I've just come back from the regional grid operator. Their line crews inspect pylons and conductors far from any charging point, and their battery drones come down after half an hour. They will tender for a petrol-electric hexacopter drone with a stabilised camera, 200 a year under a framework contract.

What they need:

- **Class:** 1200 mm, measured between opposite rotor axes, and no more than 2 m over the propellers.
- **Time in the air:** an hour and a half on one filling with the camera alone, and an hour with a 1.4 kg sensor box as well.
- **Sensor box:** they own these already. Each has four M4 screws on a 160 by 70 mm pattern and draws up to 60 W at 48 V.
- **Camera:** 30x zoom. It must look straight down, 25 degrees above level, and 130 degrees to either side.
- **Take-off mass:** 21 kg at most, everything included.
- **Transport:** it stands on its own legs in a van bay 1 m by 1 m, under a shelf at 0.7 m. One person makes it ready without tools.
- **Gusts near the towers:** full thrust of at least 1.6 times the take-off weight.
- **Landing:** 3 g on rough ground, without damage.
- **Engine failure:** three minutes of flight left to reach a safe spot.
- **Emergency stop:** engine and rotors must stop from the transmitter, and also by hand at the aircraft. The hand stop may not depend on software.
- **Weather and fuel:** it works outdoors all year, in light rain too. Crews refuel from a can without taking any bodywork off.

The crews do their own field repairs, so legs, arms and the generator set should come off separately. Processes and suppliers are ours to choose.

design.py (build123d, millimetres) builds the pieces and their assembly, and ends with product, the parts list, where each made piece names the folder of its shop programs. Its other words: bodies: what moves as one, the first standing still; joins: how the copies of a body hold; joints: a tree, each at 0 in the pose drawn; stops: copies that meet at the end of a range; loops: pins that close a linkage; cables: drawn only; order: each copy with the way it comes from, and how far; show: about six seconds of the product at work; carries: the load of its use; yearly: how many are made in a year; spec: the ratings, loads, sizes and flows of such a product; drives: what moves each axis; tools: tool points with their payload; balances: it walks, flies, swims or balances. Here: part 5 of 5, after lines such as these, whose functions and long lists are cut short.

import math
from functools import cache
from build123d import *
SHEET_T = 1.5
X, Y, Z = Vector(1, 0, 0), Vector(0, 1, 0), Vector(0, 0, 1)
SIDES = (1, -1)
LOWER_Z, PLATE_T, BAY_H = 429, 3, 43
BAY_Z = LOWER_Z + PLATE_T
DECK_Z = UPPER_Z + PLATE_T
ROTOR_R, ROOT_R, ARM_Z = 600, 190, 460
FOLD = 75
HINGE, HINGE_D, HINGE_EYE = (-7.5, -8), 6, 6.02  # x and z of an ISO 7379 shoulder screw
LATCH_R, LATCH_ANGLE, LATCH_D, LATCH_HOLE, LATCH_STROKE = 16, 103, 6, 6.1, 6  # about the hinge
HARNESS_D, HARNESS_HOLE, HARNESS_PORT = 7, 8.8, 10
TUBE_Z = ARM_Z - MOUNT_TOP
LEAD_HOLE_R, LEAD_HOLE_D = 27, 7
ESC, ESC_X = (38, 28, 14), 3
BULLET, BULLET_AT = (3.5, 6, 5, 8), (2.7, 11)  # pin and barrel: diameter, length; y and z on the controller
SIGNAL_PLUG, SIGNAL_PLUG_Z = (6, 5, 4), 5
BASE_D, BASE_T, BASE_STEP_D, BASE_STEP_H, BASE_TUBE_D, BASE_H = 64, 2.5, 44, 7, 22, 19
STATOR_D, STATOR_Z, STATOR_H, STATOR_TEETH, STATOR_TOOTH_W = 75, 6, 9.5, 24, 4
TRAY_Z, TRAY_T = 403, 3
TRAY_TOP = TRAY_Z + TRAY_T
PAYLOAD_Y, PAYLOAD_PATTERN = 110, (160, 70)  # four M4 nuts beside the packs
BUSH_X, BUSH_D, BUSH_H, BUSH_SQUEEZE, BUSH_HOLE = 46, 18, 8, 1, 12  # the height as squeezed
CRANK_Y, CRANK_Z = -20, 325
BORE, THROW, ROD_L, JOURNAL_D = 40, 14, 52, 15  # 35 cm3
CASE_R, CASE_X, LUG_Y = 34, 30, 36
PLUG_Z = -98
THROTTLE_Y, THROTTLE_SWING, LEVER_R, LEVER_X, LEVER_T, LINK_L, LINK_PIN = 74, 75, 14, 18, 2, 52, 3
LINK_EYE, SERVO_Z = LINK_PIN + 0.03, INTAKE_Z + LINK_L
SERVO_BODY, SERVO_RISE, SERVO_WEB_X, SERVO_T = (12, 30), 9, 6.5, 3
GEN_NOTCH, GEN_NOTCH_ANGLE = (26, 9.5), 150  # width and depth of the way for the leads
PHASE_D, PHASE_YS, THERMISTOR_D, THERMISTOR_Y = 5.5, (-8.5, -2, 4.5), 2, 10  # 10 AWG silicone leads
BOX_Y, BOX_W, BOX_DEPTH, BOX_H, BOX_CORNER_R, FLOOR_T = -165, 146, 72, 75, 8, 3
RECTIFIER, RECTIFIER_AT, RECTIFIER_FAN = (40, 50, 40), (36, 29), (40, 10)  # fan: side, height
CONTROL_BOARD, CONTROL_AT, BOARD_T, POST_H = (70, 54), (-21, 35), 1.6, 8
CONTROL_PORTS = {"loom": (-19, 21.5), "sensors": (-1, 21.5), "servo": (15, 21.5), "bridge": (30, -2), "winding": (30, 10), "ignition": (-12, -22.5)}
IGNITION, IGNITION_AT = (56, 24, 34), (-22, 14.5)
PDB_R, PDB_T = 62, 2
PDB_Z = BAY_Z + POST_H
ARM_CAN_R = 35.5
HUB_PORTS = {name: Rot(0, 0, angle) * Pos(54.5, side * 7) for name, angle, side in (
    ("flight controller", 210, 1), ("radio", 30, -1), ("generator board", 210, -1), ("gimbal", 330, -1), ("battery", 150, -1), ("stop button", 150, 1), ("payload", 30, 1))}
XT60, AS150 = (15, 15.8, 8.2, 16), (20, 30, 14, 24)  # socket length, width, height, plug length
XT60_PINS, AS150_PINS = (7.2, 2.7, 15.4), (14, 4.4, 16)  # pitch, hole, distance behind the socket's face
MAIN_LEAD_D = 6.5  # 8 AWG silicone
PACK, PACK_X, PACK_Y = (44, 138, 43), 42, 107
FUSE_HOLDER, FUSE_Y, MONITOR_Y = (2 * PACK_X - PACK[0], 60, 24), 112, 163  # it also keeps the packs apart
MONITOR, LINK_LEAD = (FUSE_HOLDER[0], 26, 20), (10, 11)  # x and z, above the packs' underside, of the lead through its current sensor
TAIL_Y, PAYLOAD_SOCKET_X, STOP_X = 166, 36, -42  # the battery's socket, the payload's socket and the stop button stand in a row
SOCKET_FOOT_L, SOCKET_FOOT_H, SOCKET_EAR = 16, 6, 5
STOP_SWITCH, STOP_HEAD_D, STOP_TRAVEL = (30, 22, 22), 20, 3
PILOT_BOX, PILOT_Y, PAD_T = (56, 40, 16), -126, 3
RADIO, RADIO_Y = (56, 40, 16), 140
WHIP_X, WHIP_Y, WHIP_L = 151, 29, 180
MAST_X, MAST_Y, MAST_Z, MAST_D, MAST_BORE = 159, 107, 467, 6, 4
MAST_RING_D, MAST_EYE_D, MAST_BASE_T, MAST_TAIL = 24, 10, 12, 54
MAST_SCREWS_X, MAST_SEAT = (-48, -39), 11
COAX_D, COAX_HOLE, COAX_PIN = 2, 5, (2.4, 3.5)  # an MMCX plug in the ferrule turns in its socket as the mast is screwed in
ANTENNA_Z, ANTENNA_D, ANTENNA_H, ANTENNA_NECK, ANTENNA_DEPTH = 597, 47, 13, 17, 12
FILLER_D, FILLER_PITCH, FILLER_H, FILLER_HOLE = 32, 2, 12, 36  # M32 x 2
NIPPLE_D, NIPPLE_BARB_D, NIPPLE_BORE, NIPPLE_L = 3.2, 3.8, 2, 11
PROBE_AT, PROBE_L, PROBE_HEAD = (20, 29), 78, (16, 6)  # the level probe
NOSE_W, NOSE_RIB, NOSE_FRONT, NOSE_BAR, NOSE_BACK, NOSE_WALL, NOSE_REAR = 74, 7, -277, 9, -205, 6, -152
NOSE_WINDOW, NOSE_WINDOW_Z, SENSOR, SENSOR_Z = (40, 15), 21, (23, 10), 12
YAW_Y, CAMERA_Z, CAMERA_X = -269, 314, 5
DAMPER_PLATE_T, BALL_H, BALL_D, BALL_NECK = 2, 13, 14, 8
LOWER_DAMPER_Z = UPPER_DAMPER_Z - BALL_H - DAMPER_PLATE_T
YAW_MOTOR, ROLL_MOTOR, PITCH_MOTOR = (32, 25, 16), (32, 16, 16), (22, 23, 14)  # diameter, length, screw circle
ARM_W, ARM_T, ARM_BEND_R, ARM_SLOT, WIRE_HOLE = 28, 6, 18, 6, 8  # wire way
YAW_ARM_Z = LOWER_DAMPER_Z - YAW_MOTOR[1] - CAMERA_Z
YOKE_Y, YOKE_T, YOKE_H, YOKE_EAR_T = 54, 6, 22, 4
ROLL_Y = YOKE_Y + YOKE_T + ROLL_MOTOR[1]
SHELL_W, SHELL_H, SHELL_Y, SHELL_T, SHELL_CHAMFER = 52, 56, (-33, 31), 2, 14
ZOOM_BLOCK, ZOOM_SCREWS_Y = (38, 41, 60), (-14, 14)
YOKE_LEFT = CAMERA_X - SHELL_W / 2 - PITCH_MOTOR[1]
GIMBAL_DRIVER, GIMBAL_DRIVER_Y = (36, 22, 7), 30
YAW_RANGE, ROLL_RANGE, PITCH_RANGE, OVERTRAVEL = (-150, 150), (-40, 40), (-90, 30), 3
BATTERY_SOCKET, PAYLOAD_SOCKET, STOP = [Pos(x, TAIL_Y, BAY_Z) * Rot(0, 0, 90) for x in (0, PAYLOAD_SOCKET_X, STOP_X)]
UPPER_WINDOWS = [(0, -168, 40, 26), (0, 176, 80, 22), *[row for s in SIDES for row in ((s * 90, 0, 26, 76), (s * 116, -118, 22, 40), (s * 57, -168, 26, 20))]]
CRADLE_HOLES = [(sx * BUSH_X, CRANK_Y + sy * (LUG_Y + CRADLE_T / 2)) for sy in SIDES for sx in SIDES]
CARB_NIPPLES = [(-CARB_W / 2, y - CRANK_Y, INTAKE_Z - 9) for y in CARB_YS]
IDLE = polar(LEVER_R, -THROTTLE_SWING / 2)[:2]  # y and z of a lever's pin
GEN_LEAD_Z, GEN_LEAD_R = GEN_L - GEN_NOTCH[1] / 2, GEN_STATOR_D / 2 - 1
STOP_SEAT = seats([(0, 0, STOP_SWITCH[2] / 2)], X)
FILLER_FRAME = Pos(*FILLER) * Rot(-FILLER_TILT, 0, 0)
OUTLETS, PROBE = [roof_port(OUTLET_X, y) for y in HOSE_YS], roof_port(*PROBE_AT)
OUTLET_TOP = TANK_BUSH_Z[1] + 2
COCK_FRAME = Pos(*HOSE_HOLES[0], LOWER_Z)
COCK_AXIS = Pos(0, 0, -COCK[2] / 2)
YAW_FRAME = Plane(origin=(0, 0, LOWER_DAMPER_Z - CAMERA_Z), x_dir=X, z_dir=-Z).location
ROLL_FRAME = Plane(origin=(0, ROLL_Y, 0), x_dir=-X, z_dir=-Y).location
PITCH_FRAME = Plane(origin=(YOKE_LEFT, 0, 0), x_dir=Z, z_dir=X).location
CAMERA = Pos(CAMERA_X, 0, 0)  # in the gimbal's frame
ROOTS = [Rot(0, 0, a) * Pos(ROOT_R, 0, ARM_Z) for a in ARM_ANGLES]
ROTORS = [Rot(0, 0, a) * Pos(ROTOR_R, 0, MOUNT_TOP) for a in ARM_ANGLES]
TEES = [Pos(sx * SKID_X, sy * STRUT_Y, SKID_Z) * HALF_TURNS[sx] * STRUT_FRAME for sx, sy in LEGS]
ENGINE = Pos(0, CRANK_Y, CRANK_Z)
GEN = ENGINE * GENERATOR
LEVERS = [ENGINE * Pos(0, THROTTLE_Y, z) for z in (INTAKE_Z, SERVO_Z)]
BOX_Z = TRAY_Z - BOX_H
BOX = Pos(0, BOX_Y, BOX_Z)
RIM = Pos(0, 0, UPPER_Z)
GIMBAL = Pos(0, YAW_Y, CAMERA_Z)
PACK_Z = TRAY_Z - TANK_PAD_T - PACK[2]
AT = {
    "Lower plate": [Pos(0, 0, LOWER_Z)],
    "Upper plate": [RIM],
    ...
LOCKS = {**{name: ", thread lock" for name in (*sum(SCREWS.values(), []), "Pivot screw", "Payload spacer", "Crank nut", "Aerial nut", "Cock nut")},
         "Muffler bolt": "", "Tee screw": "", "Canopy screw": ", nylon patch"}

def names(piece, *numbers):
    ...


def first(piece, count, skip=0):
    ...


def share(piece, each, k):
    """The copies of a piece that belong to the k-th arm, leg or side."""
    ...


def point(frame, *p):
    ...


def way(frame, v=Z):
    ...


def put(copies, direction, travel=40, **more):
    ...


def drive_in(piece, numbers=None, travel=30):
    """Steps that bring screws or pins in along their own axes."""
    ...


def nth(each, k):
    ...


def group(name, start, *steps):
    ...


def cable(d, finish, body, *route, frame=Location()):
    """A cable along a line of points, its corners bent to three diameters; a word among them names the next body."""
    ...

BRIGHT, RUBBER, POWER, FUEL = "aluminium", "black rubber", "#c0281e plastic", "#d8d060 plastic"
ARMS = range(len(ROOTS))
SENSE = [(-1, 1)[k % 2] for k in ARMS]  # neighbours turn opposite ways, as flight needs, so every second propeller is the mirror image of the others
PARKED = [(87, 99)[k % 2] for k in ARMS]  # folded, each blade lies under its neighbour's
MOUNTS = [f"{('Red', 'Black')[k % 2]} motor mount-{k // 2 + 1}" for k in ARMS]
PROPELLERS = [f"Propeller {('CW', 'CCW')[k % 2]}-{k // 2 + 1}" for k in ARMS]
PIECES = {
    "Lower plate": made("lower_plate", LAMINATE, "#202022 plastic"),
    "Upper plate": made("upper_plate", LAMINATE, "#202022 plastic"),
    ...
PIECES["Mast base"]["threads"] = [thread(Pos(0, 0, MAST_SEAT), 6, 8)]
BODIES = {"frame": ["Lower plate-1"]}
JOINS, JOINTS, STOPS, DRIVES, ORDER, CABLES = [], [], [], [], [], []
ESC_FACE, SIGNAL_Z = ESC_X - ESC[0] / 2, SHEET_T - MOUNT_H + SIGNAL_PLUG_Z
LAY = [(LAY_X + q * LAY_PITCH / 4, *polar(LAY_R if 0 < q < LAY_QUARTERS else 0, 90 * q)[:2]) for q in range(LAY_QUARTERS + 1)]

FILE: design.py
for k, (root, rotor) in enumerate(zip(ROOTS, ROTORS)):
    n, out, across = k + 1, way(root, X), way(root, Y)
    outer, inner = share("Motor bearing outer ring", 2, k), share("Motor bearing inner ring", 2, k)
    root_grommet, tip_grommet = names("Harness grommet", n, n + len(ARMS))
    BODIES[f"latch {n}"] = [f"Latch pin-{n}"]
    plugs, sleeve_rivets, mount_rivets = [*share("Bullet plug", 2, k), f"Signal plug-{n}"], share("Sleeve rivet", 2, k), share("Mount rivet", 2, k)
    BODIES[f"arm {n}"] = [MOUNTS[k], *[f"{p}-{n}" for p in ("Root sleeve", "Sleeve grommet", "Arm tube", "Mount cover", "Speed controller", "Motor base", "Motor stator")],
                          *outer, tip_grommet, *plugs, *sleeve_rivets, *mount_rivets, *share("Cover screw", 3, k), *share("Motor screw", 4, k)]
    BODIES[f"rotor {n}"] = [PROPELLERS[k], *[f"{p}-{n}" for p in ("Motor rotor", "Motor bell", "Motor shaft", "Propeller cap")], *inner, *names("Shaft screw", n),
                            *share("Propeller screw", 2, k)]
    JOINS += [[f"Arm tube-{n}", f"Root sleeve-{n}", "glue"], [f"Arm tube-{n}", MOUNTS[k], "glue"],
              *[[c, f"Arm tube-{n}", "stake"] for c in (*sleeve_rivets, *mount_rivets)], [f"Sleeve grommet-{n}", f"Root sleeve-{n}", "press"],
              [f"Speed controller-{n}", f"Mount cover-{n}", "glue"], *[[c, f"Speed controller-{n}", "press"] for c in plugs],
              [f"Motor stator-{n}", f"Motor base-{n}", "glue"], [f"Motor rotor-{n}", f"Motor bell-{n}", "glue"], [f"Motor shaft-{n}", f"Motor bell-{n}", "press"],
              *[[c, f"Motor base-{n}", "press"] for c in outer], *[[c, f"Motor shaft-{n}", "glue"] for c in inner],
              [root_grommet, f"Clevis-{n}", "press"], [tip_grommet, MOUNTS[k], "press"], [f"Arm socket-{n}", "Power board-1", "solder"],
              [f"Arm plug-{n}", f"Arm socket-{n}", "press"]]
    # the latch locks the arm both out and folded
    JOINTS += [{"name": f"latch {n}", "type": "slide", "on": "frame", "moves": f"latch {n}", "at": point(AT["Latch"][k], 0, 0, 0), "axis": across,
                "range": [0, LATCH_STROKE]},
               {"name": f"fold {n}", "type": "hinge", "on": "frame", "moves": f"arm {n}", "at": point(root, HINGE[0], 0, HINGE[1]), "axis": across, "range": [0, FOLD],
                "after": {f"latch {n}": LATCH_STROKE, f"rotor {n}": PARKED[k]}, "holds_by": [f"Latch pin-{n}", f"Root sleeve-{n}"]},
               {"name": f"rotor {n}", "type": "hinge", "on": f"arm {n}", "moves": f"rotor {n}", "at": point(rotor, 0, 0, BASE_H / 2), "axis": [0, 0, SENSE[k]]}]
    STOPS += [{"joint": f"fold {n}", "at": 0, "between": [f"Root sleeve-{n}", f"Clevis-{n}"]},
              {"joint": f"fold {n}", "at": FOLD, "between": [f"Root sleeve-{n}", f"Clevis-{n}"]},
              *[{"joint": f"latch {n}", "at": at, "between": [f"Latch pin-{n}", f"Latch body-{n}"]} for at in (0, LATCH_STROKE)]]
    DRIVES += [{"joint": f"rotor {n}", "by": [f"Motor stator-{n}", f"Motor rotor-{n}"], "rated": 0.9, "peak": 1.5, "speed": 28800, "brake": False}]
    ORDER += [group(f"bell {n}", f"Motor bell-{n}", put(f"Motor rotor-{n}", -Z), put(f"Motor shaft-{n}", Z)),
              group(f"motor {n}", f"Motor base-{n}", put([outer[0], inner[0]], -Z), put([outer[1], inner[1]], Z), put(f"Motor stator-{n}", Z), put(f"@bell {n}", Z),
                    *drive_in("Shaft screw", [n])),
              group(f"cover {n}", f"Mount cover-{n}", put(f"Speed controller-{n}", Z), put(plugs, way(root, -X), 15)),
              group(f"mount {n}", MOUNTS[k], put(tip_grommet, way(root, -X), 45)),
              group(f"boom {n}", f"Root sleeve-{n}", put(f"Sleeve grommet-{n}", out, 50), put(f"Arm tube-{n}", out, 50), *drive_in("Sleeve rivet", nth(2, k)),
                    put(f"@mount {n}", out), *drive_in("Mount rivet", nth(2, k)), put(f"@motor {n}", Z), *drive_in("Motor screw", nth(4, k), 45),
                    put(f"@cover {n}", -Z), *drive_in("Cover screw", nth(3, k))),
              group(f"arm {n}", f"Clevis-{n}", put(root_grommet, way(root, -X), 15), put(f"@boom {n}", out), put([*share("Friction washer", 2, k), f"Hinge spacer-{n}"], Z),
                    *drive_in("Hinge disc springs", [n]), *drive_in("Hinge pin", [n], 45), *drive_in("Hinge washer", [n]), *drive_in("Hinge nut", [n]),
                    put([f"Latch body-{n}", f"Latch pin-{n}"], across))]
    # power pair, CAN pair and stop wire in one sleeve, with slack ahead of the hinge and in the tube
    plug = (PDB_R + XT60[3] - ROOT_R, 0, PDB_Z + PDB_T + XT60[2] / 2 - ARM_Z)
    CABLES += [cable(HARNESS_D, RUBBER, "frame", plug, (-103, 0, plug[2]), (-87, -8, -4), (-70, 0, 0), (-30, 0, 0), f"arm {n}", (25, 0, 0), *LAY,
                     (ROTOR_R - ROOT_R + ESC_FACE - BULLET[3], 0, 0), frame=root),
               cable(1.5, RUBBER, f"arm {n}", (ESC_FACE - SIGNAL_PLUG[0] / 2, 0, SIGNAL_Z), (ESC_FACE - 7, 0, SIGNAL_Z), (ESC_FACE - 12, 0, TUBE_Z - HARNESS_D / 2), frame=rotor),
               cable(2, RUBBER, "frame", (ARM_CAN_R - ROOT_R, 0, PDB_Z + PDB_T - ARM_Z), (ARM_CAN_R - ROOT_R, 0, -2), (plug[0] - 3, 0, -2),
                     (plug[0] - 3, 0, plug[2] + XT60[2] / 2), frame=root),
               cable(4, RUBBER, f"arm {n}", (0, -ESC[1] / 2, -19), (0, -LEAD_HOLE_R - 0.5, -19), (0, -LEAD_HOLE_R - 0.5, STATOR_Z - 2.5), frame=rotor)]

BODIES |= {
    "crank": ["Crankshaft-1", "Generator rotor-1", *names("Crank nut", 1)], "rod": ["Connecting rod-1"], "piston": ["Piston-1"],
    "horn": ["Servo horn-1", "Link clip-2"], "link": ["Throttle link-1"], "throttle": ["Throttle-1", "Link clip-1"],
    "cap": ["Filler cap-1", "Cap gasket-1", "Vent valve-1"], "cock plug": ["Cock plug-1"], "stop button": ["Stop button-1"],
    "yaw arm": ["Yaw motor rotor-1", "Yaw arm-1", "Roll motor stator-1", *first("Yaw arm screw", 6), *first("Stop pin", 4)],
    "yoke": ["Roll motor rotor-1", "Camera yoke-1", "Yoke bush-1", "Pitch motor stator-1", "Pivot bearing outer ring-1", *first("Yoke screw", 3),
             *first("Pitch motor screw", 3), "Pitch stop pin-1"],
    "camera": ["Pitch motor rotor-1", "Camera shell-1", "Camera back-1", "Camera window-1", "Zoom camera-1", "Pivot insert-1", "Pivot bearing inner ring-1",
               *names("Pivot screw", 1), *first("Shell screw", 3), *first("Zoom block screw", 2), *first("Camera back screw", 2)]}
for n in range(1, 5):
    side = (n + 1) // 2
    JOINS += [[f"Strut-{n}", f"Leg bracket-{n}", "clamp"], [f"Strut-{n}", f"Skid tee-{n}", "glue"], [f"Skid cap-{n}", f"Skid-{side}", "press"],
              *[[f"Rail-{2 - n % 2}", c, "clamp"] for c in names("Rail hanger", n, n + 4)], *[[c, "Engine tray-1", "press"] for c in names("Damper bush", n, n + 4)],
              [f"Payload nut-{n}", "Engine tray-1", "press"], [f"Stop pin-{n}", "Yaw arm-1", "press"],
              [f"Damper ball-{n}", "Upper damper plate-1", "snap"], [f"Damper ball-{n}", "Lower damper plate-1", "snap"], [f"Safety washer-{n}", f"Safety pin-{n}", "snap"]]
for n in (1, 2):
    JOINS += [[f"Main socket-{n}", "Power board-1", "solder"], [f"Main plug-{n}", f"Main socket-{n}", "press"], [f"Mast-{n}", f"Mast ferrule-{n}", "glue"],
              [f"GNSS antenna-{n}", f"Mast-{n}", "glue"], [f"Mast plug-{n}", f"Mast ferrule-{n}", "press"], [f"Mast socket-{n}", f"Mast base-{n}", "press"],
              [f"Tank pad-{n}", "Upper plate-1", "glue"], [f"Battery pad-{n}", "Engine tray-1", "glue"], [f"Hose grommet-{n}", "Upper plate-1", "press"],
              *[[c, f"Battery-{n}", "glue"] for c in ("Battery fuse-1", "Battery monitor-1")], *[[f"Battery strap-{n}", c, "tie"] for c in first("Battery", 2)]]
for n, stem in enumerate((*first("Tank outlet", 2), "Level probe-1"), 1):
    JOINS += [[f"Tank bush-{n}", "Fuel tank-1", "press"], [stem, f"Tank bush-{n}", "press"]]
HOSES = ("Feed hose-1", "Fuel hose-1", "Return hose-1")
# the hose on each of the barbs, and what the barb belongs to
HOSE_ENDS = [("Feed hose-1", "Tank outlet-1"), ("Return hose-1", "Tank outlet-2"), ("Feed hose-1", "Fuel cock-1"), ("Fuel hose-1", "Fuel cock-1"),
             ("Fuel hose-1", "Carburettor-1"), ("Return hose-1", "Carburettor-1"), ("Fuel pick-up-1", "Tank outlet-1")]
for n, (line, fitting) in enumerate(HOSE_ENDS, 1):
    JOINS += [[line, fitting, "press"], [f"Hose clip-{n}", line, "clamp"]]
JOINS += [*[[c, "Control box-1", "press"] for c in first("Clinch nut", 8)], *[[s, "Fuel tank-1", "tie"] for s in ("Front tank strap-1", "Rear tank strap-1")],
          ["Filler neck-1", "Fuel tank-1", "snap"], ["Spout clamp-1", "Fuel tank-1", "clamp"], ["Yoke bush-1", "Camera yoke-1", "press"],
          ["Spark plug cap-1", "Engine-1", "press"], ["Air filter-1", "Carburettor-1", "press"], ["Filter clamp-1", "Air filter-1", "clamp"],
          ["Lead grommet-1", "Generator housing-1", "press"], ["Hose grommet-3", "Lower plate-1", "press"], ["Vent valve-1", "Filler cap-1", "snap"],
          ["Hatch lid-1", "Upper plate-1", "snap"], ["Filler boot-1", "Filler neck-1", "press"], ["Pitch stop pin-1", "Camera yoke-1", "press"],
          ["Battery plug-1", "Battery socket-1", "press"], ["Damping pad-1", "Upper plate-1", "glue"], ["Flight controller-1", "Damping pad-1", "glue"],
          ["Range sensor-1", "Nose bracket-1", "glue"], ["Gimbal driver-1", "Lower damper plate-1", "glue"], ["Camera window-1", "Camera shell-1", "glue"],
          ["Pivot bearing outer ring-1", "Camera yoke-1", "press"], ["Pivot insert-1", "Camera shell-1", "press"],
          ["Pivot bearing inner ring-1", *names("Pivot screw", 1), "glue"]]  # retaining compound

PIN_X = LEVER_X + LEVER_T + SHEET_T / 2
JOINTS += [
    {"name": "crank", "type": "hinge", "on": "frame", "moves": "crank", "at": point(ENGINE, 20, 0, 0), "axis": [1, 0, 0]},
    {"name": "big end", "type": "hinge", "on": "crank", "moves": "rod", "at": point(ENGINE, 0, 0, -THROW), "axis": [1, 0, 0]},
    {"name": "piston", "type": "slide", "on": "frame", "moves": "piston", "at": point(ENGINE, 0, 0, -THROW - ROD_L), "axis": [0, 0, 1], "range": [0, 2 * THROW]},
    {"name": "throttle servo", "type": "hinge", "on": "frame", "moves": "horn", "at": point(LEVERS[1], 12, 0, 0), "axis": [1, 0, 0], "range": [0, THROTTLE_SWING]},
    {"name": "link", "type": "hinge", "on": "horn", "moves": "link", "at": point(LEVERS[1], PIN_X, *IDLE), "axis": [1, 0, 0]},
    {"name": "throttle", "type": "hinge", "on": "frame", "moves": "throttle", "at": point(LEVERS[0], 12, 0, 0), "axis": [1, 0, 0]},
    {"name": "filler cap", "type": "screw", "on": "frame", "moves": "cap", "at": point(RIM * FILLER_FRAME, 0, 0, FILLER_H / 2), "axis": way(FILLER_FRAME),
     "pitch": FILLER_PITCH, "range": [0, 1800], "comes_out": True},
    {"name": "gimbal yaw", "type": "hinge", "on": "frame", "moves": "yaw arm", "at": point(GIMBAL * YAW_FRAME, 0, 0, 10), "axis": [0, 0, 1], "range": list(YAW_RANGE)},
    {"name": "gimbal roll", "type": "hinge", "on": "yaw arm", "moves": "yoke", "at": point(GIMBAL * ROLL_FRAME, 0, 0, 7), "axis": [0, -1, 0], "range": list(ROLL_RANGE)},
    {"name": "gimbal pitch", "type": "hinge", "on": "yoke", "moves": "camera", "at": point(GIMBAL * PITCH_FRAME, 0, 0, 10), "axis": [-1, 0, 0], "range": list(PITCH_RANGE)},
    {"name": "fuel cock", "type": "hinge", "on": "frame", "moves": "cock plug", "at": point(COCK_FRAME * COCK_AXIS, 0, 0, 0), "axis": [-1, 0, 0], "range": [0, 90],
     "holds_by": ["Cock plug-1", "Fuel cock-1"]},
    {"name": "stop button", "type": "slide", "on": "frame", "moves": "stop button", "at": point(STOP * STOP_SEAT[0], 0, 0, 0), "axis": [0, -1, 0],
     "range": [0, STOP_TRAVEL], "holds_by": ["Stop button-1", "Stop switch-1"]},
]
STOPS += [*[{"joint": "fuel cock", "at": at, "between": ["Cock plug-1", "Fuel cock-1"]} for at in (0, 90)],
          *[{"joint": "stop button", "at": at, "between": ["Stop button-1", "Stop switch-1"]} for at in (0, STOP_TRAVEL)]]
DRIVES += [
    # the generator drives the crank only to start; then the piston drives it and the generator takes about this torque
    {"joint": "crank", "by": ["Generator stator-1", "Generator rotor-1"], "rated": 3.5, "peak": 4.5, "speed": 48000, "brake": False},
    {"joint": "throttle servo", "by": ["Throttle servo-1", "Servo horn-1"], "rated": 0.15, "peak": 0.4, "speed": 400, "brake": False},
    *[{"joint": f"gimbal {axis.lower()}", "by": [f"{axis} motor stator-1", f"{axis} motor rotor-1"], "rated": rated, "peak": peak, "speed": 90, "brake": False}
      for axis, rated, peak in (("Yaw", 0.1, 0.2), ("Roll", 0.08, 0.15), ("Pitch", 0.05, 0.1))],
]

for k, sx in enumerate(SIDES):
    up = way(TEES[2 * k])
    ORDER += [group(f"leg {k + 1}", f"Skid-{k + 1}", *[put(f"Skid tee-{2 * k + j + 1}", Y * sy, 240) for j, sy in enumerate(SIDES)], *drive_in("Tee screw", nth(2, k)),
                    *drive_in("Tee nut", nth(2, k)), put(share("Strut", 2, k), up), put(share("Leg bracket", 2, k), up, 60), *drive_in("Strut pinch screw", nth(4, k)),
                    *drive_in("Skid cap", nth(2, k))),
              group(f"mast {k + 1}", f"Mast ferrule-{k + 1}", put(f"Mast plug-{k + 1}", -Z), put(f"Mast-{k + 1}", Z), put(f"GNSS antenna-{k + 1}", Z))]
OUT_OF_TANK = way(PROBE, -Z)
ORDER += [
    group("generator end", "Generator end plate-1", put("Generator stator-1", -X), *drive_in("Stator screw")),
    group("air filter", "Air filter-1", put("Filter clamp-1", -Y)),
    {"group": "engine", "steps": [
        {"put": ["Engine-1", "Crankshaft-1", "Connecting rod-1", "Piston-1"]}, put("Generator housing-1", X, 45), *drive_in("Generator bolt", travel=60),
        put("Generator rotor-1", X, 50), put(names("Crank nut", 1), X),
        put("Lead grommet-1", X), put("@generator end", X), *drive_in("End plate screw"), put("Cradle plate-1", Z, 60), put("Cradle plate-2", Z, 60), *drive_in("Engine bolt"),
        put("Exhaust gasket-1", -Y), put("Muffler-1", -Y), *drive_in("Wedge-lock washer", travel=130), *drive_in("Muffler bolt", travel=130),
        put("Intake gasket-1", Y), put(["Carburettor-1", "Throttle-1"], Y), *drive_in("Carburettor bolt", travel=55), put("@air filter", Y), put("Servo bracket-1", Y),
        *drive_in("Servo bracket screw", travel=55),
        put(["Throttle servo-1", "Servo horn-1"], X), *drive_in("Servo screw"), put("Throttle link-1", X), put(first("Link clip", 2), Y), put("Spark plug cap-1", -Z)]},
    group("box floor", "Box floor-1", put("Rectifier-1", Z), *drive_in("Rectifier screw"), *drive_in("Board post", nth(4, 0)),
          *drive_in("Post screw", nth(4, 0)), put("Generator board-1", Z), *drive_in("Board screw", nth(4, 0))),
    group("control box", "Control box-1", *[put(f"Clinch nut-{n}", Z if n < 5 else -Z, 10) for n in range(1, 9)], put("@box floor", -Z), *drive_in("Box floor screw")),
    group("battery", "Battery-1", put(["Battery fuse-1", "Battery monitor-1"], -X), put("Battery-2", -X)),
    group("generator set", "Engine tray-1", *drive_in("Payload nut"), *drive_in("Payload spacer"), put(first("Rail hanger", 4, 4), Z), *drive_in("Hanger screw", nth(4, 1)),
          put(first("Battery pad", 2), -Z), *drive_in("Damper bush"), *drive_in("Damper sleeve"), put(first("Damper washer", 4), Z), put(first("Damper washer", 4, 4), -Z),
          put("Ignition unit-1", -Z), *drive_in("Ignition screw"), put("@control box", -Z, 50), *drive_in("Box screw"), put("@engine", -Z, 150),
          *drive_in("Cradle screw", travel=40)),
    group("power board", "Power board-1", put([*first("Arm socket", 6), *first("Main socket", 2)], Z)),
    group("camera", "Camera shell-1", put("Pivot insert-1", X), put("Camera window-1", -Y), put(["Pitch motor stator-1", "Pitch motor rotor-1"], -X),
          *[{"put": [c], "path": [[8, 0, 0], [0, 60, 0]]} for c in first("Shell screw", 3)],
          put("Zoom camera-1", Y, 80), *drive_in("Zoom block screw"), put("Camera back-1", Y), *drive_in("Camera back screw")),
    group("yoke", "Camera yoke-1", put("Yoke bush-1", Y, 15), put(["Pivot bearing outer ring-1", "Pivot bearing inner ring-1"], X),
          put(["Roll motor stator-1", "Roll motor rotor-1"], Y), *drive_in("Yoke screw")),
    group("yaw arm", "Yaw arm-1", *drive_in("Stop pin")),
    group("gimbal", "Lower damper plate-1", put(["Yaw motor stator-1", "Yaw motor rotor-1"], -Z), *drive_in("Yaw motor screw"), put("Gimbal driver-1", Z),
          *drive_in("Stop post"), *drive_in("Stop post screw"), put("@yaw arm", -Z), *drive_in("Yaw arm screw", nth(3, 0)),
          put("@yoke", -Z, 60), *drive_in("Yaw arm screw", nth(3, 1)), put("@camera", -Y, 80), *drive_in("Pitch motor screw"), put(names("Pivot screw", 1), X),
          put("Pitch stop pin-1", X), put(first("Damper ball", 4), Z, 20)),
    group("upper deck", "Upper plate-1", *drive_in("Canopy post"), *drive_in("Canopy post screw"), put(first("Mast base", 2), -Z), *drive_in("Mast screw"),
          put(first("Mast socket", 2), -Z), put("Radio and video link-1", -Z), *drive_in("Radio screw"), put("Damping pad-1", Z), put("Flight controller-1", Z),
          put(first("Tank pad", 2), Z), *drive_in("Hose grommet", (1, 2))),
    # the pick-up is clipped to its elbow on the bench, and goes in by the elbow's hole with its filter first
    group("feed elbow", "Tank outlet-1", put("Tank bush-1", way(PROBE)), put("Hose clip-7", way(PROBE))),
    group("tank", "Fuel tank-1", {"put": ["Fuel pick-up-1"], "in_place": "threaded"}, put("@feed elbow", OUT_OF_TANK), put(names("Tank bush", 2, 3), OUT_OF_TANK),
          put(["Tank outlet-2", "Level probe-1"], OUT_OF_TANK, 90), put("Spout clamp-1", way(FILLER_FRAME)), put("Filler neck-1", way(FILLER_FRAME))),

    group("filler cap", "Filler cap-1", put(["Cap gasket-1", "Vent valve-1"], way(FILLER_FRAME, -Z), 20)),
    {"put": ["Lower plate-1"]}, *drive_in("Hose grommet", [3]), put(["Fuel cock-1", "Cock plug-1"], -Z), put(names("Cock nut", 1), Z),
    put(["Battery socket-1", "Payload socket-1"], Z), put(["Stop switch-1", "Stop button-1"], Z), *drive_in("Socket screw"),
    *drive_in("Board post", nth(4, 1)), *drive_in("Post screw", nth(4, 1)), put("@power board", Z), *drive_in("Board screw", nth(4, 1)),
    *[put(f"@arm {k + 1}", Z, 60) for k in ARMS], *drive_in("Clevis lower screw"),
    *[put(f"Arm plug-{k + 1}", way(p, X), 15) for k, p in enumerate(AT["Arm port"])], *[put(f"Main plug-{k + 1}", way(p, X), 15) for k, p in enumerate(AT["Main port"])],
    put("Nose bracket-1", Z, 60), *drive_in("Nose screw", (1, 2)), {"put": ["Range sensor-1"], "path": [[0, 12, 0], [0, 0, 50]]},
    put(first("Whip aerial", 2), -Z), put(first("Aerial nut", 2), Z, 50), put(first("Rail hanger", 4), -Z), *drive_in("Hanger screw", nth(4, 0), 60),
    put("@generator set", -Z, 220), put(first("Rail", 2), Y, 340),
    *drive_in("Rail clamp screw", travel=70), *drive_in("Leg block", travel=50),
    put("@upper deck", Z, 60), *drive_in("Clevis upper screw"), *drive_in("Nose screw", (3, 4, 5, 6)),
    put("@leg 1", X, 300), put("@leg 2", -X, 300), *drive_in("Leg screw", travel=80),
    put("Gimbal shoe-1", -Z), put("Upper damper plate-1", -Z), *drive_in("Shoe screw"), {"put": ["@gimbal"], "path": [[0, 0, -8], [0, -150, 0]]},
    put(first("Safety pin", 4), Z, 30), put(first("Safety washer", 4), -Z, 10),
    put("Hatch lid-1", Z), put("@tank", Z, 60), {"put": ["Front tank strap-1", "Rear tank strap-1"], "in_place": "tied"},
    {"put": list(HOSES), "in_place": "threaded"},
    *[{"put": [f"Hose clip-{n}" for n, (line, _) in enumerate(HOSE_ENDS, 1) if line == name], "along": name} for name in HOSES],
    put("Canopy-1", way(FILLER_FRAME), 150), *drive_in("Canopy washer"), *drive_in("Canopy screw"), put("Filler boot-1", way(FILLER_FRAME), 30),
    put("@filler cap", way(FILLER_FRAME), 30),
    put("@mast 1", Z), put("@mast 2", Z), put(PROPELLERS, Z), put(first("Propeller cap", 6), Z), *drive_in("Propeller screw"),
    put("@battery", Y, 150), {"put": first("Battery strap", 2), "in_place": "tied"}, put("Battery plug-1", Y, 20),
]

# Supply rails
#   48 V bus: 48 A in hover at 18.8 kg, 132 A with all six motors at their peak. The generator gives 54 A (3.5 N m at 8000 rpm, 89 %), the packs the rest or all.
#     Generator > three 10 AWG phase leads > synchronous bridge, cooled by its own fan > 8 AWG pair > AS150U > power board.
#     Two 6S 4 Ah packs, with the 125 A fuse as their series link > 8 AWG pair > anti-spark AS150U at the tail > AS150U > power board.
#     The generator board holds the bus at 48 to 50 V and the charge under 8 A by the throttle; a comparator cuts the ignition above 55 V.
#   Four 100 V converters on the power board, each behind its own fuse: 5 V 1 A for the flight controller, and 12 V 1 A each for radio, generator board and gimbal.
#     A fifth, fed from the radio's, is the flight controller's second source. The payload socket has the bus behind a 2 A fuse.
# Loads and sensors
#   Rotor motors, 22 A peak each: three phases from the speed controller in the mount, which takes a 14 AWG pair (30 A fuse, XT60), CAN and the stop wire through the arm.
#   Throttle servo, Hall pick-up, head and winding thermistors, bridge and its fan: generator board. Spark plug: ignition unit, whose plus the generator board switches.
#   Pack current, cell voltages and pack thermistors: battery monitor, on CAN through the tail plug. Fuel probe, range sensor and GNSS antennas: flight controller.
#   Gimbal motors and encoders: gimbal driver, by a loom through the hollow shafts. Camera: its own lead beside the loom, and on by a coaxial lead to the video link.
#   Stop: the ignition's supply runs through a bridge in the battery plug and the stop button's break contact; its make contact inhibits the six speed controllers.
#     Neither needs any software. A switch on the transmitter does the same through the flight controller.
HUB_Z, LOOM_Z, MAIN_X = PDB_Z + PDB_T, 464, AS150_PINS[0] / 2
MAIN_Z, MAIN_Y, TAIL_Z = HUB_Z + AS150[2] / 2, PDB_R + AS150[3], BAY_Z + SOCKET_FOOT_H + AS150[2] / 2
PACK_REAR, LINK_Z, PLUG_REAR, SOCKET_BACK = PACK_Y + PACK[1] / 2, PACK_Z + LINK_LEAD[1], TAIL_Y + AS150[3], TAIL_Y - AS150[0]
CONTROL_TOP, PLUG_LEAD_Z = BOX_Z + POST_H + BOARD_T, CRANK_Z + PLUG_Z - 27
BRIDGE_REAR, BRIDGE_TOP = BOX_Y + RECTIFIER_AT[1] + RECTIFIER[1] / 2, BOX_Z + RECTIFIER[2]
PILOT_FRONT, PILOT_Z, RADIO_FRONT = PILOT_Y - PILOT_BOX[1] / 2, DECK_Z + PAD_T + PILOT_BOX[2] / 2, RADIO_Y - RADIO[1] / 2
DRIVER_FRONT, DRIVER_REAR, DRIVER_Z = GIMBAL_DRIVER_Y - GIMBAL_DRIVER[1] / 2, GIMBAL_DRIVER_Y + GIMBAL_DRIVER[1] / 2, LOWER_DAMPER_Z + DAMPER_PLATE_T + GIMBAL_DRIVER[2] / 2
NOTCH = GEN * Rot(0, 0, GEN_NOTCH_ANGLE)


def hub(port, z):
    """A lead from a socket of the power board up to a height."""
    return [point(HUB_PORTS[port], 0, 0, height) for height in (HUB_Z, z)]


def control(port, z):
    """A lead from a socket of the generator board up to a height."""
    x, y, _ = point(BOX * Pos(*CONTROL_AT), *CONTROL_PORTS[port])
    return [(x, y, CONTROL_TOP), (x, y, z)]


def to_pilot(x, z):
    """Up through the deck's window to the flight controller's front."""
    y = UPPER_WINDOWS[0][1]
    return [(x, y, z), (x, y, PILOT_Z), (x, PILOT_FRONT, PILOT_Z)]


def through_shafts(s):
    """One of the two ways from the gimbal driver through the yaw and roll shafts to the inside of the yoke."""
    x, top, arm, y = 1.4 * s, DRIVER_Z - CAMERA_Z + 1, YAW_ARM_Z - ARM_T / 2, ROLL_Y + ARM_T / 2
    return [(x, DRIVER_FRONT, top), (x, 0, top), "yaw arm", (x, 0, arm), (x, 68, arm), (x, y, 43), (s, y, s), "yoke", (s, YOKE_Y - 3.5, s), (-20, YOKE_Y - 3.5, x)]


for s, finish in zip(SIDES, (POWER, RUBBER)):
    x, link = s * MAIN_X, s * LINK_LEAD[0]
    CABLES += [
        # the bus: from the fuse through a pack to the battery's plug, on to the power board, and from the rectifier
        cable(MAIN_LEAD_D, POWER, "frame", (link, FUSE_Y + FUSE_HOLDER[1] / 2, LINK_Z), (link, 198, LINK_Z), (s * 54, 198, LINK_Z), (s * 54, PACK_REAR, LINK_Z)),
        cable(MAIN_LEAD_D, finish, "frame", (s * 44, PACK_REAR, 388), (s * 44, 212, 388), (x, 212, TAIL_Z), (x, PLUG_REAR, TAIL_Z)),
        cable(MAIN_LEAD_D, finish, "frame", (x, SOCKET_BACK, TAIL_Z), (x, 135, TAIL_Z), (x, 97, MAIN_Z), (x, MAIN_Y, MAIN_Z)),
        cable(MAIN_LEAD_D, finish, "frame", (x, -MAIN_Y, MAIN_Z), (x, -110, MAIN_Z), (x + 2, -112, 415), (RECTIFIER_AT[0] + x, BRIDGE_REAR - 5, 390),
              (RECTIFIER_AT[0] + x, BRIDGE_REAR - 5, BRIDGE_TOP)),
        # cell taps and thermistor of a pack to the monitor
        cable(3, RUBBER, "frame", (s * 30, PACK_REAR, 391), (s * 30, 187, 391), (s * 10, 187, 391), (s * 10, PACK_REAR, 391)),
        # coaxial leads: from an antenna to its mast's plug, from the mast's socket to the flight controller, and from the radio to a whip
        cable(COAX_D, RUBBER, "frame", (s * MAST_X, MAST_Y, ANTENNA_Z + ANTENNA_DEPTH), (s * MAST_X, MAST_Y, MAST_Z + MAST_SEAT)),
        cable(COAX_D, RUBBER, "frame", (s * MAST_X, MAST_Y, MAST_Z - MAST_RING_D / 2 - 1), (s * MAST_X, MAST_Y, 444), (s * 112, 92, 444), (s * 84, 62, 456), (s * 82, 25, 456),
              (s * 82, 0, 466), (s * 82, -40, 470), (s * 16, -120, 470), *to_pilot(s * 16, 470)),
        cable(COAX_D, RUBBER, "frame", (s * 20, RADIO_FRONT, 468), (s * 20, 76, 468), (s * 52, 40, 468), (s * WHIP_X, WHIP_Y, LOOM_Z), (s * WHIP_X, WHIP_Y, LOWER_Z + 10))]
CABLES += [
    # the generator's phases and thermistor
    *[cable(PHASE_D, RUBBER, "frame", *[point(NOTCH, r, y, GEN_LEAD_Z) for r in (GEN_LEAD_R, 66)], (52, -100, 356 - y), (52, BRIDGE_REAR, 356 - y)) for y in PHASE_YS],
    cable(THERMISTOR_D, RUBBER, "frame", *[point(NOTCH, r, THERMISTOR_Y, GEN_LEAD_Z) for r in (GEN_LEAD_R, 62)], (40, -100, 345), (9, -104, 346), *control("winding", 346)[::-1]),
    # plug lead, and the leads of the generator board
    cable(5, RUBBER, "frame", (-14, BOX_Y + IGNITION_AT[1] + IGNITION[1] / 2, 378), (-14, 33, 378), (-24, 33, 330), (-22, 34, PLUG_LEAD_Z), (0, 8, PLUG_LEAD_Z),
          (0, CRANK_Y + 7, PLUG_LEAD_Z)),
    cable(2.5, RUBBER, "frame", *control("ignition", BOX_Z + BOX_H - IGNITION[2])),
    cable(2.5, RUBBER, "frame", *control("servo", 373), (-4, THROTTLE_Y + CRANK_Y, 373), (-4, THROTTLE_Y + CRANK_Y, CRANK_Z + SERVO_Z + SERVO_RISE + SERVO_BODY[1] / 2)),
    cable(2.5, RUBBER, "frame", *control("sensors", 360), (4, -84, 376), (4, CRANK_Y, 376), (4, CRANK_Y, CRANK_Z + CASE_R)),
    cable(2.5, RUBBER, "frame", *control("bridge", 378), (20, BRIDGE_REAR - 5, 378), (20, BRIDGE_REAR - 5, BRIDGE_TOP)),
    # looms from the power board
    cable(3, RUBBER, "frame", *hub("generator board", 462), (-20, -98, 462), (-22, -104, 396), *control("loom", 372)[::-1]),
    cable(3, RUBBER, "frame", *hub("flight controller", 466), (-9, -110, 466), *to_pilot(-9, 466)),
    cable(3, RUBBER, "frame", *hub("radio", 465), (6, 60, 465), (0, 100, 466), (0, RADIO_FRONT, 466)),
    cable(3, RUBBER, "frame", *hub("gimbal", 462), (18, -110, 462), (14, -184, 445), (10, -196, DRIVER_Z), (10, YAW_Y + DRIVER_REAR, DRIVER_Z)),
    cable(2.5, RUBBER, "frame", *hub("battery", 462), (-26, 70, 462), (-22, 100, 456), (0, 122, 454), (0, 134, TAIL_Z), (0, SOCKET_BACK, TAIL_Z)),
    cable(2.5, RUBBER, "frame", *hub("stop button", 465), (-30, 70, 465), (-32, 100, 455), (STOP_X, 122, 443), (STOP_X, TAIL_Y - STOP_SWITCH[0], 443)),
    cable(3, RUBBER, "frame", *hub("payload", 462), (26, 70, 462), (30, 100, 455), (PAYLOAD_SOCKET_X, 130, 442), (PAYLOAD_SOCKET_X, TAIL_Y - XT60[0], 442)),
    # battery monitor to the tail plug's signal pins
    cable(2.5, RUBBER, "frame", (0, PACK_REAR, 384), (0, 200, 384), (0, 200, TAIL_Z), (0, PLUG_REAR, TAIL_Z)),
    # range sensor and fuel probe to the flight controller
    cable(2, RUBBER, "frame", (0, NOSE_FRONT + NOSE_BAR + 8, BAY_Z + SENSOR_Z), (0, -240, BAY_Z + SENSOR_Z), (4, -215, 453), *to_pilot(7, 453)),
    cable(2, RUBBER, "frame", point(RIM * PROBE, 0, -PROBE_HEAD[0] / 2, -5), (PROBE_AT[0], -112, 553), (PROBE_AT[0], -112, PILOT_Z + PILOT_BOX[2] / 2)),
    # video from the gimbal driver to the link
    cable(COAX_D, RUBBER, "frame", (15, YAW_Y + DRIVER_REAR, DRIVER_Z), (15, -196, DRIVER_Z), (19, -184, 445), (23, -112, 466), (10, -70, 470), (10, RADIO_FRONT, 470)),
    # the yaw motor's lead, the loom to the roll and pitch motors, and the camera's lead through all three shafts
    cable(2, RUBBER, "frame", (-6, DRIVER_REAR, 89), (-6, 50, 89), (-6, 50, 76), (-4, 38, 76), (0, 30, 81.5), (0, YAW_MOTOR[0] / 2, 81.5), frame=GIMBAL),
    cable(2.5, RUBBER, "frame", *through_shafts(1), (YOKE_LEFT + 3.5, 23, 3), (YOKE_LEFT + 2.5, PITCH_MOTOR[0] / 2 - 0.4, 3), frame=GIMBAL),
    cable(2, RUBBER, "frame", *through_shafts(-1), (YOKE_LEFT + 3.5, 26, -1), (YOKE_LEFT - 2.8, 15, 0), (YOKE_LEFT - 2.8, 0, 0), "camera",
          (CAMERA_X - ZOOM_BLOCK[0] / 2, 0, 0), frame=GIMBAL),
]


def each_arm(joint, value):
    return {f"{joint} {k + 1}": value for k in ARMS}


product = {
    "name": "Hybrid petrol-electric hexacopter drone",
    "yearly": 200,
    "pieces": {name + LOCKS.get(name, ""): piece for name, piece in PIECES.items()},
    "bodies": BODIES,
    "joins": JOINS,
    "joints": JOINTS,
    "stops": STOPS,
    "loops": [{"between": ["rod", "piston"], "at": point(ENGINE, 0, 0, -THROW - ROD_L), "axis": [1, 0, 0]},
              {"between": ["link", "throttle"], "at": point(LEVERS[0], PIN_X, *IDLE), "axis": [1, 0, 0]}],
    "drives": DRIVES,
    # the sensor box hangs from the tray on four spacers, below the packs; within 18.8 kg at take-off it trades with fuel
    "tools": [{"on": "Engine tray-1", "at": [0, PAYLOAD_Y, TRAY_Z], "payload_kg": 1.4}, {"on": "Zoom camera-1", "at": point(GIMBAL * CAMERA, 0, SHELL_Y[0], 0), "payload_kg": 0}],
    "balances": True,
    "cables": CABLES,
    "order": ORDER,
    "carries": [{"on": ["Fuel tank-1"], "newtons": 30}],
    "show": [{"move": {"crank": 1080, "throttle servo": 50, **each_arm("rotor", 360)}, "seconds": 1.2, "steady": True},
             {"move": {"crank": 2160, "throttle servo": THROTTLE_SWING, **each_arm("rotor", 1080), "gimbal yaw": 80, "gimbal pitch": -70}, "seconds": 1.5,
              "steady": True},
             {"move": {"crank": 3240, **each_arm("rotor", 1800), "gimbal yaw": -70, "gimbal roll": 30, "gimbal pitch": -20}, "seconds": 1.5, "steady": True},
             {"move": {"crank": 3600, "throttle servo": 0, **{f"rotor {k + 1}": 2160 + PARKED[k] for k in ARMS}, "gimbal yaw": 0, "gimbal roll": 0, "gimbal pitch": 0},
              "seconds": 1},
             {"move": each_arm("latch", LATCH_STROKE), "seconds": 0.3},
             {"move": each_arm("fold", FOLD), "seconds": 1.3},
             {"move": each_arm("latch", 0), "seconds": 0.3}],
    "spec": {"grams": 14400, "volts": 48, "watts": 2300, "use": "vehicle, outdoor",
             "flows": [{"of": "petrol", "bar": 0, "in": point(RIM * OUTLETS[0], 0, 0, OUTLET_TOP), "out": point(ENGINE * Pos(-NIPPLE_L / 2), *CARB_NIPPLES[0]),
                        "open": {"fuel cock": 0}, "shut": {"fuel cock": 90}, "bore": NIPPLE_BORE}],
             # a rotor at full thrust, and the generator set with packs and payload in a landing at 3 g
             "loads": [{"on": MOUNTS[0], "newtons": 57, "way": [0, 0, 1], "at": point(ROTORS[0], 0, 0, 0)},
                       {"on": "Engine tray-1", "newtons": 230, "way": [0, 0, -1], "at": [BUSH_X, CRADLE_HOLES[0][1] + BUSH_D / 2, TRAY_TOP]}]},
}
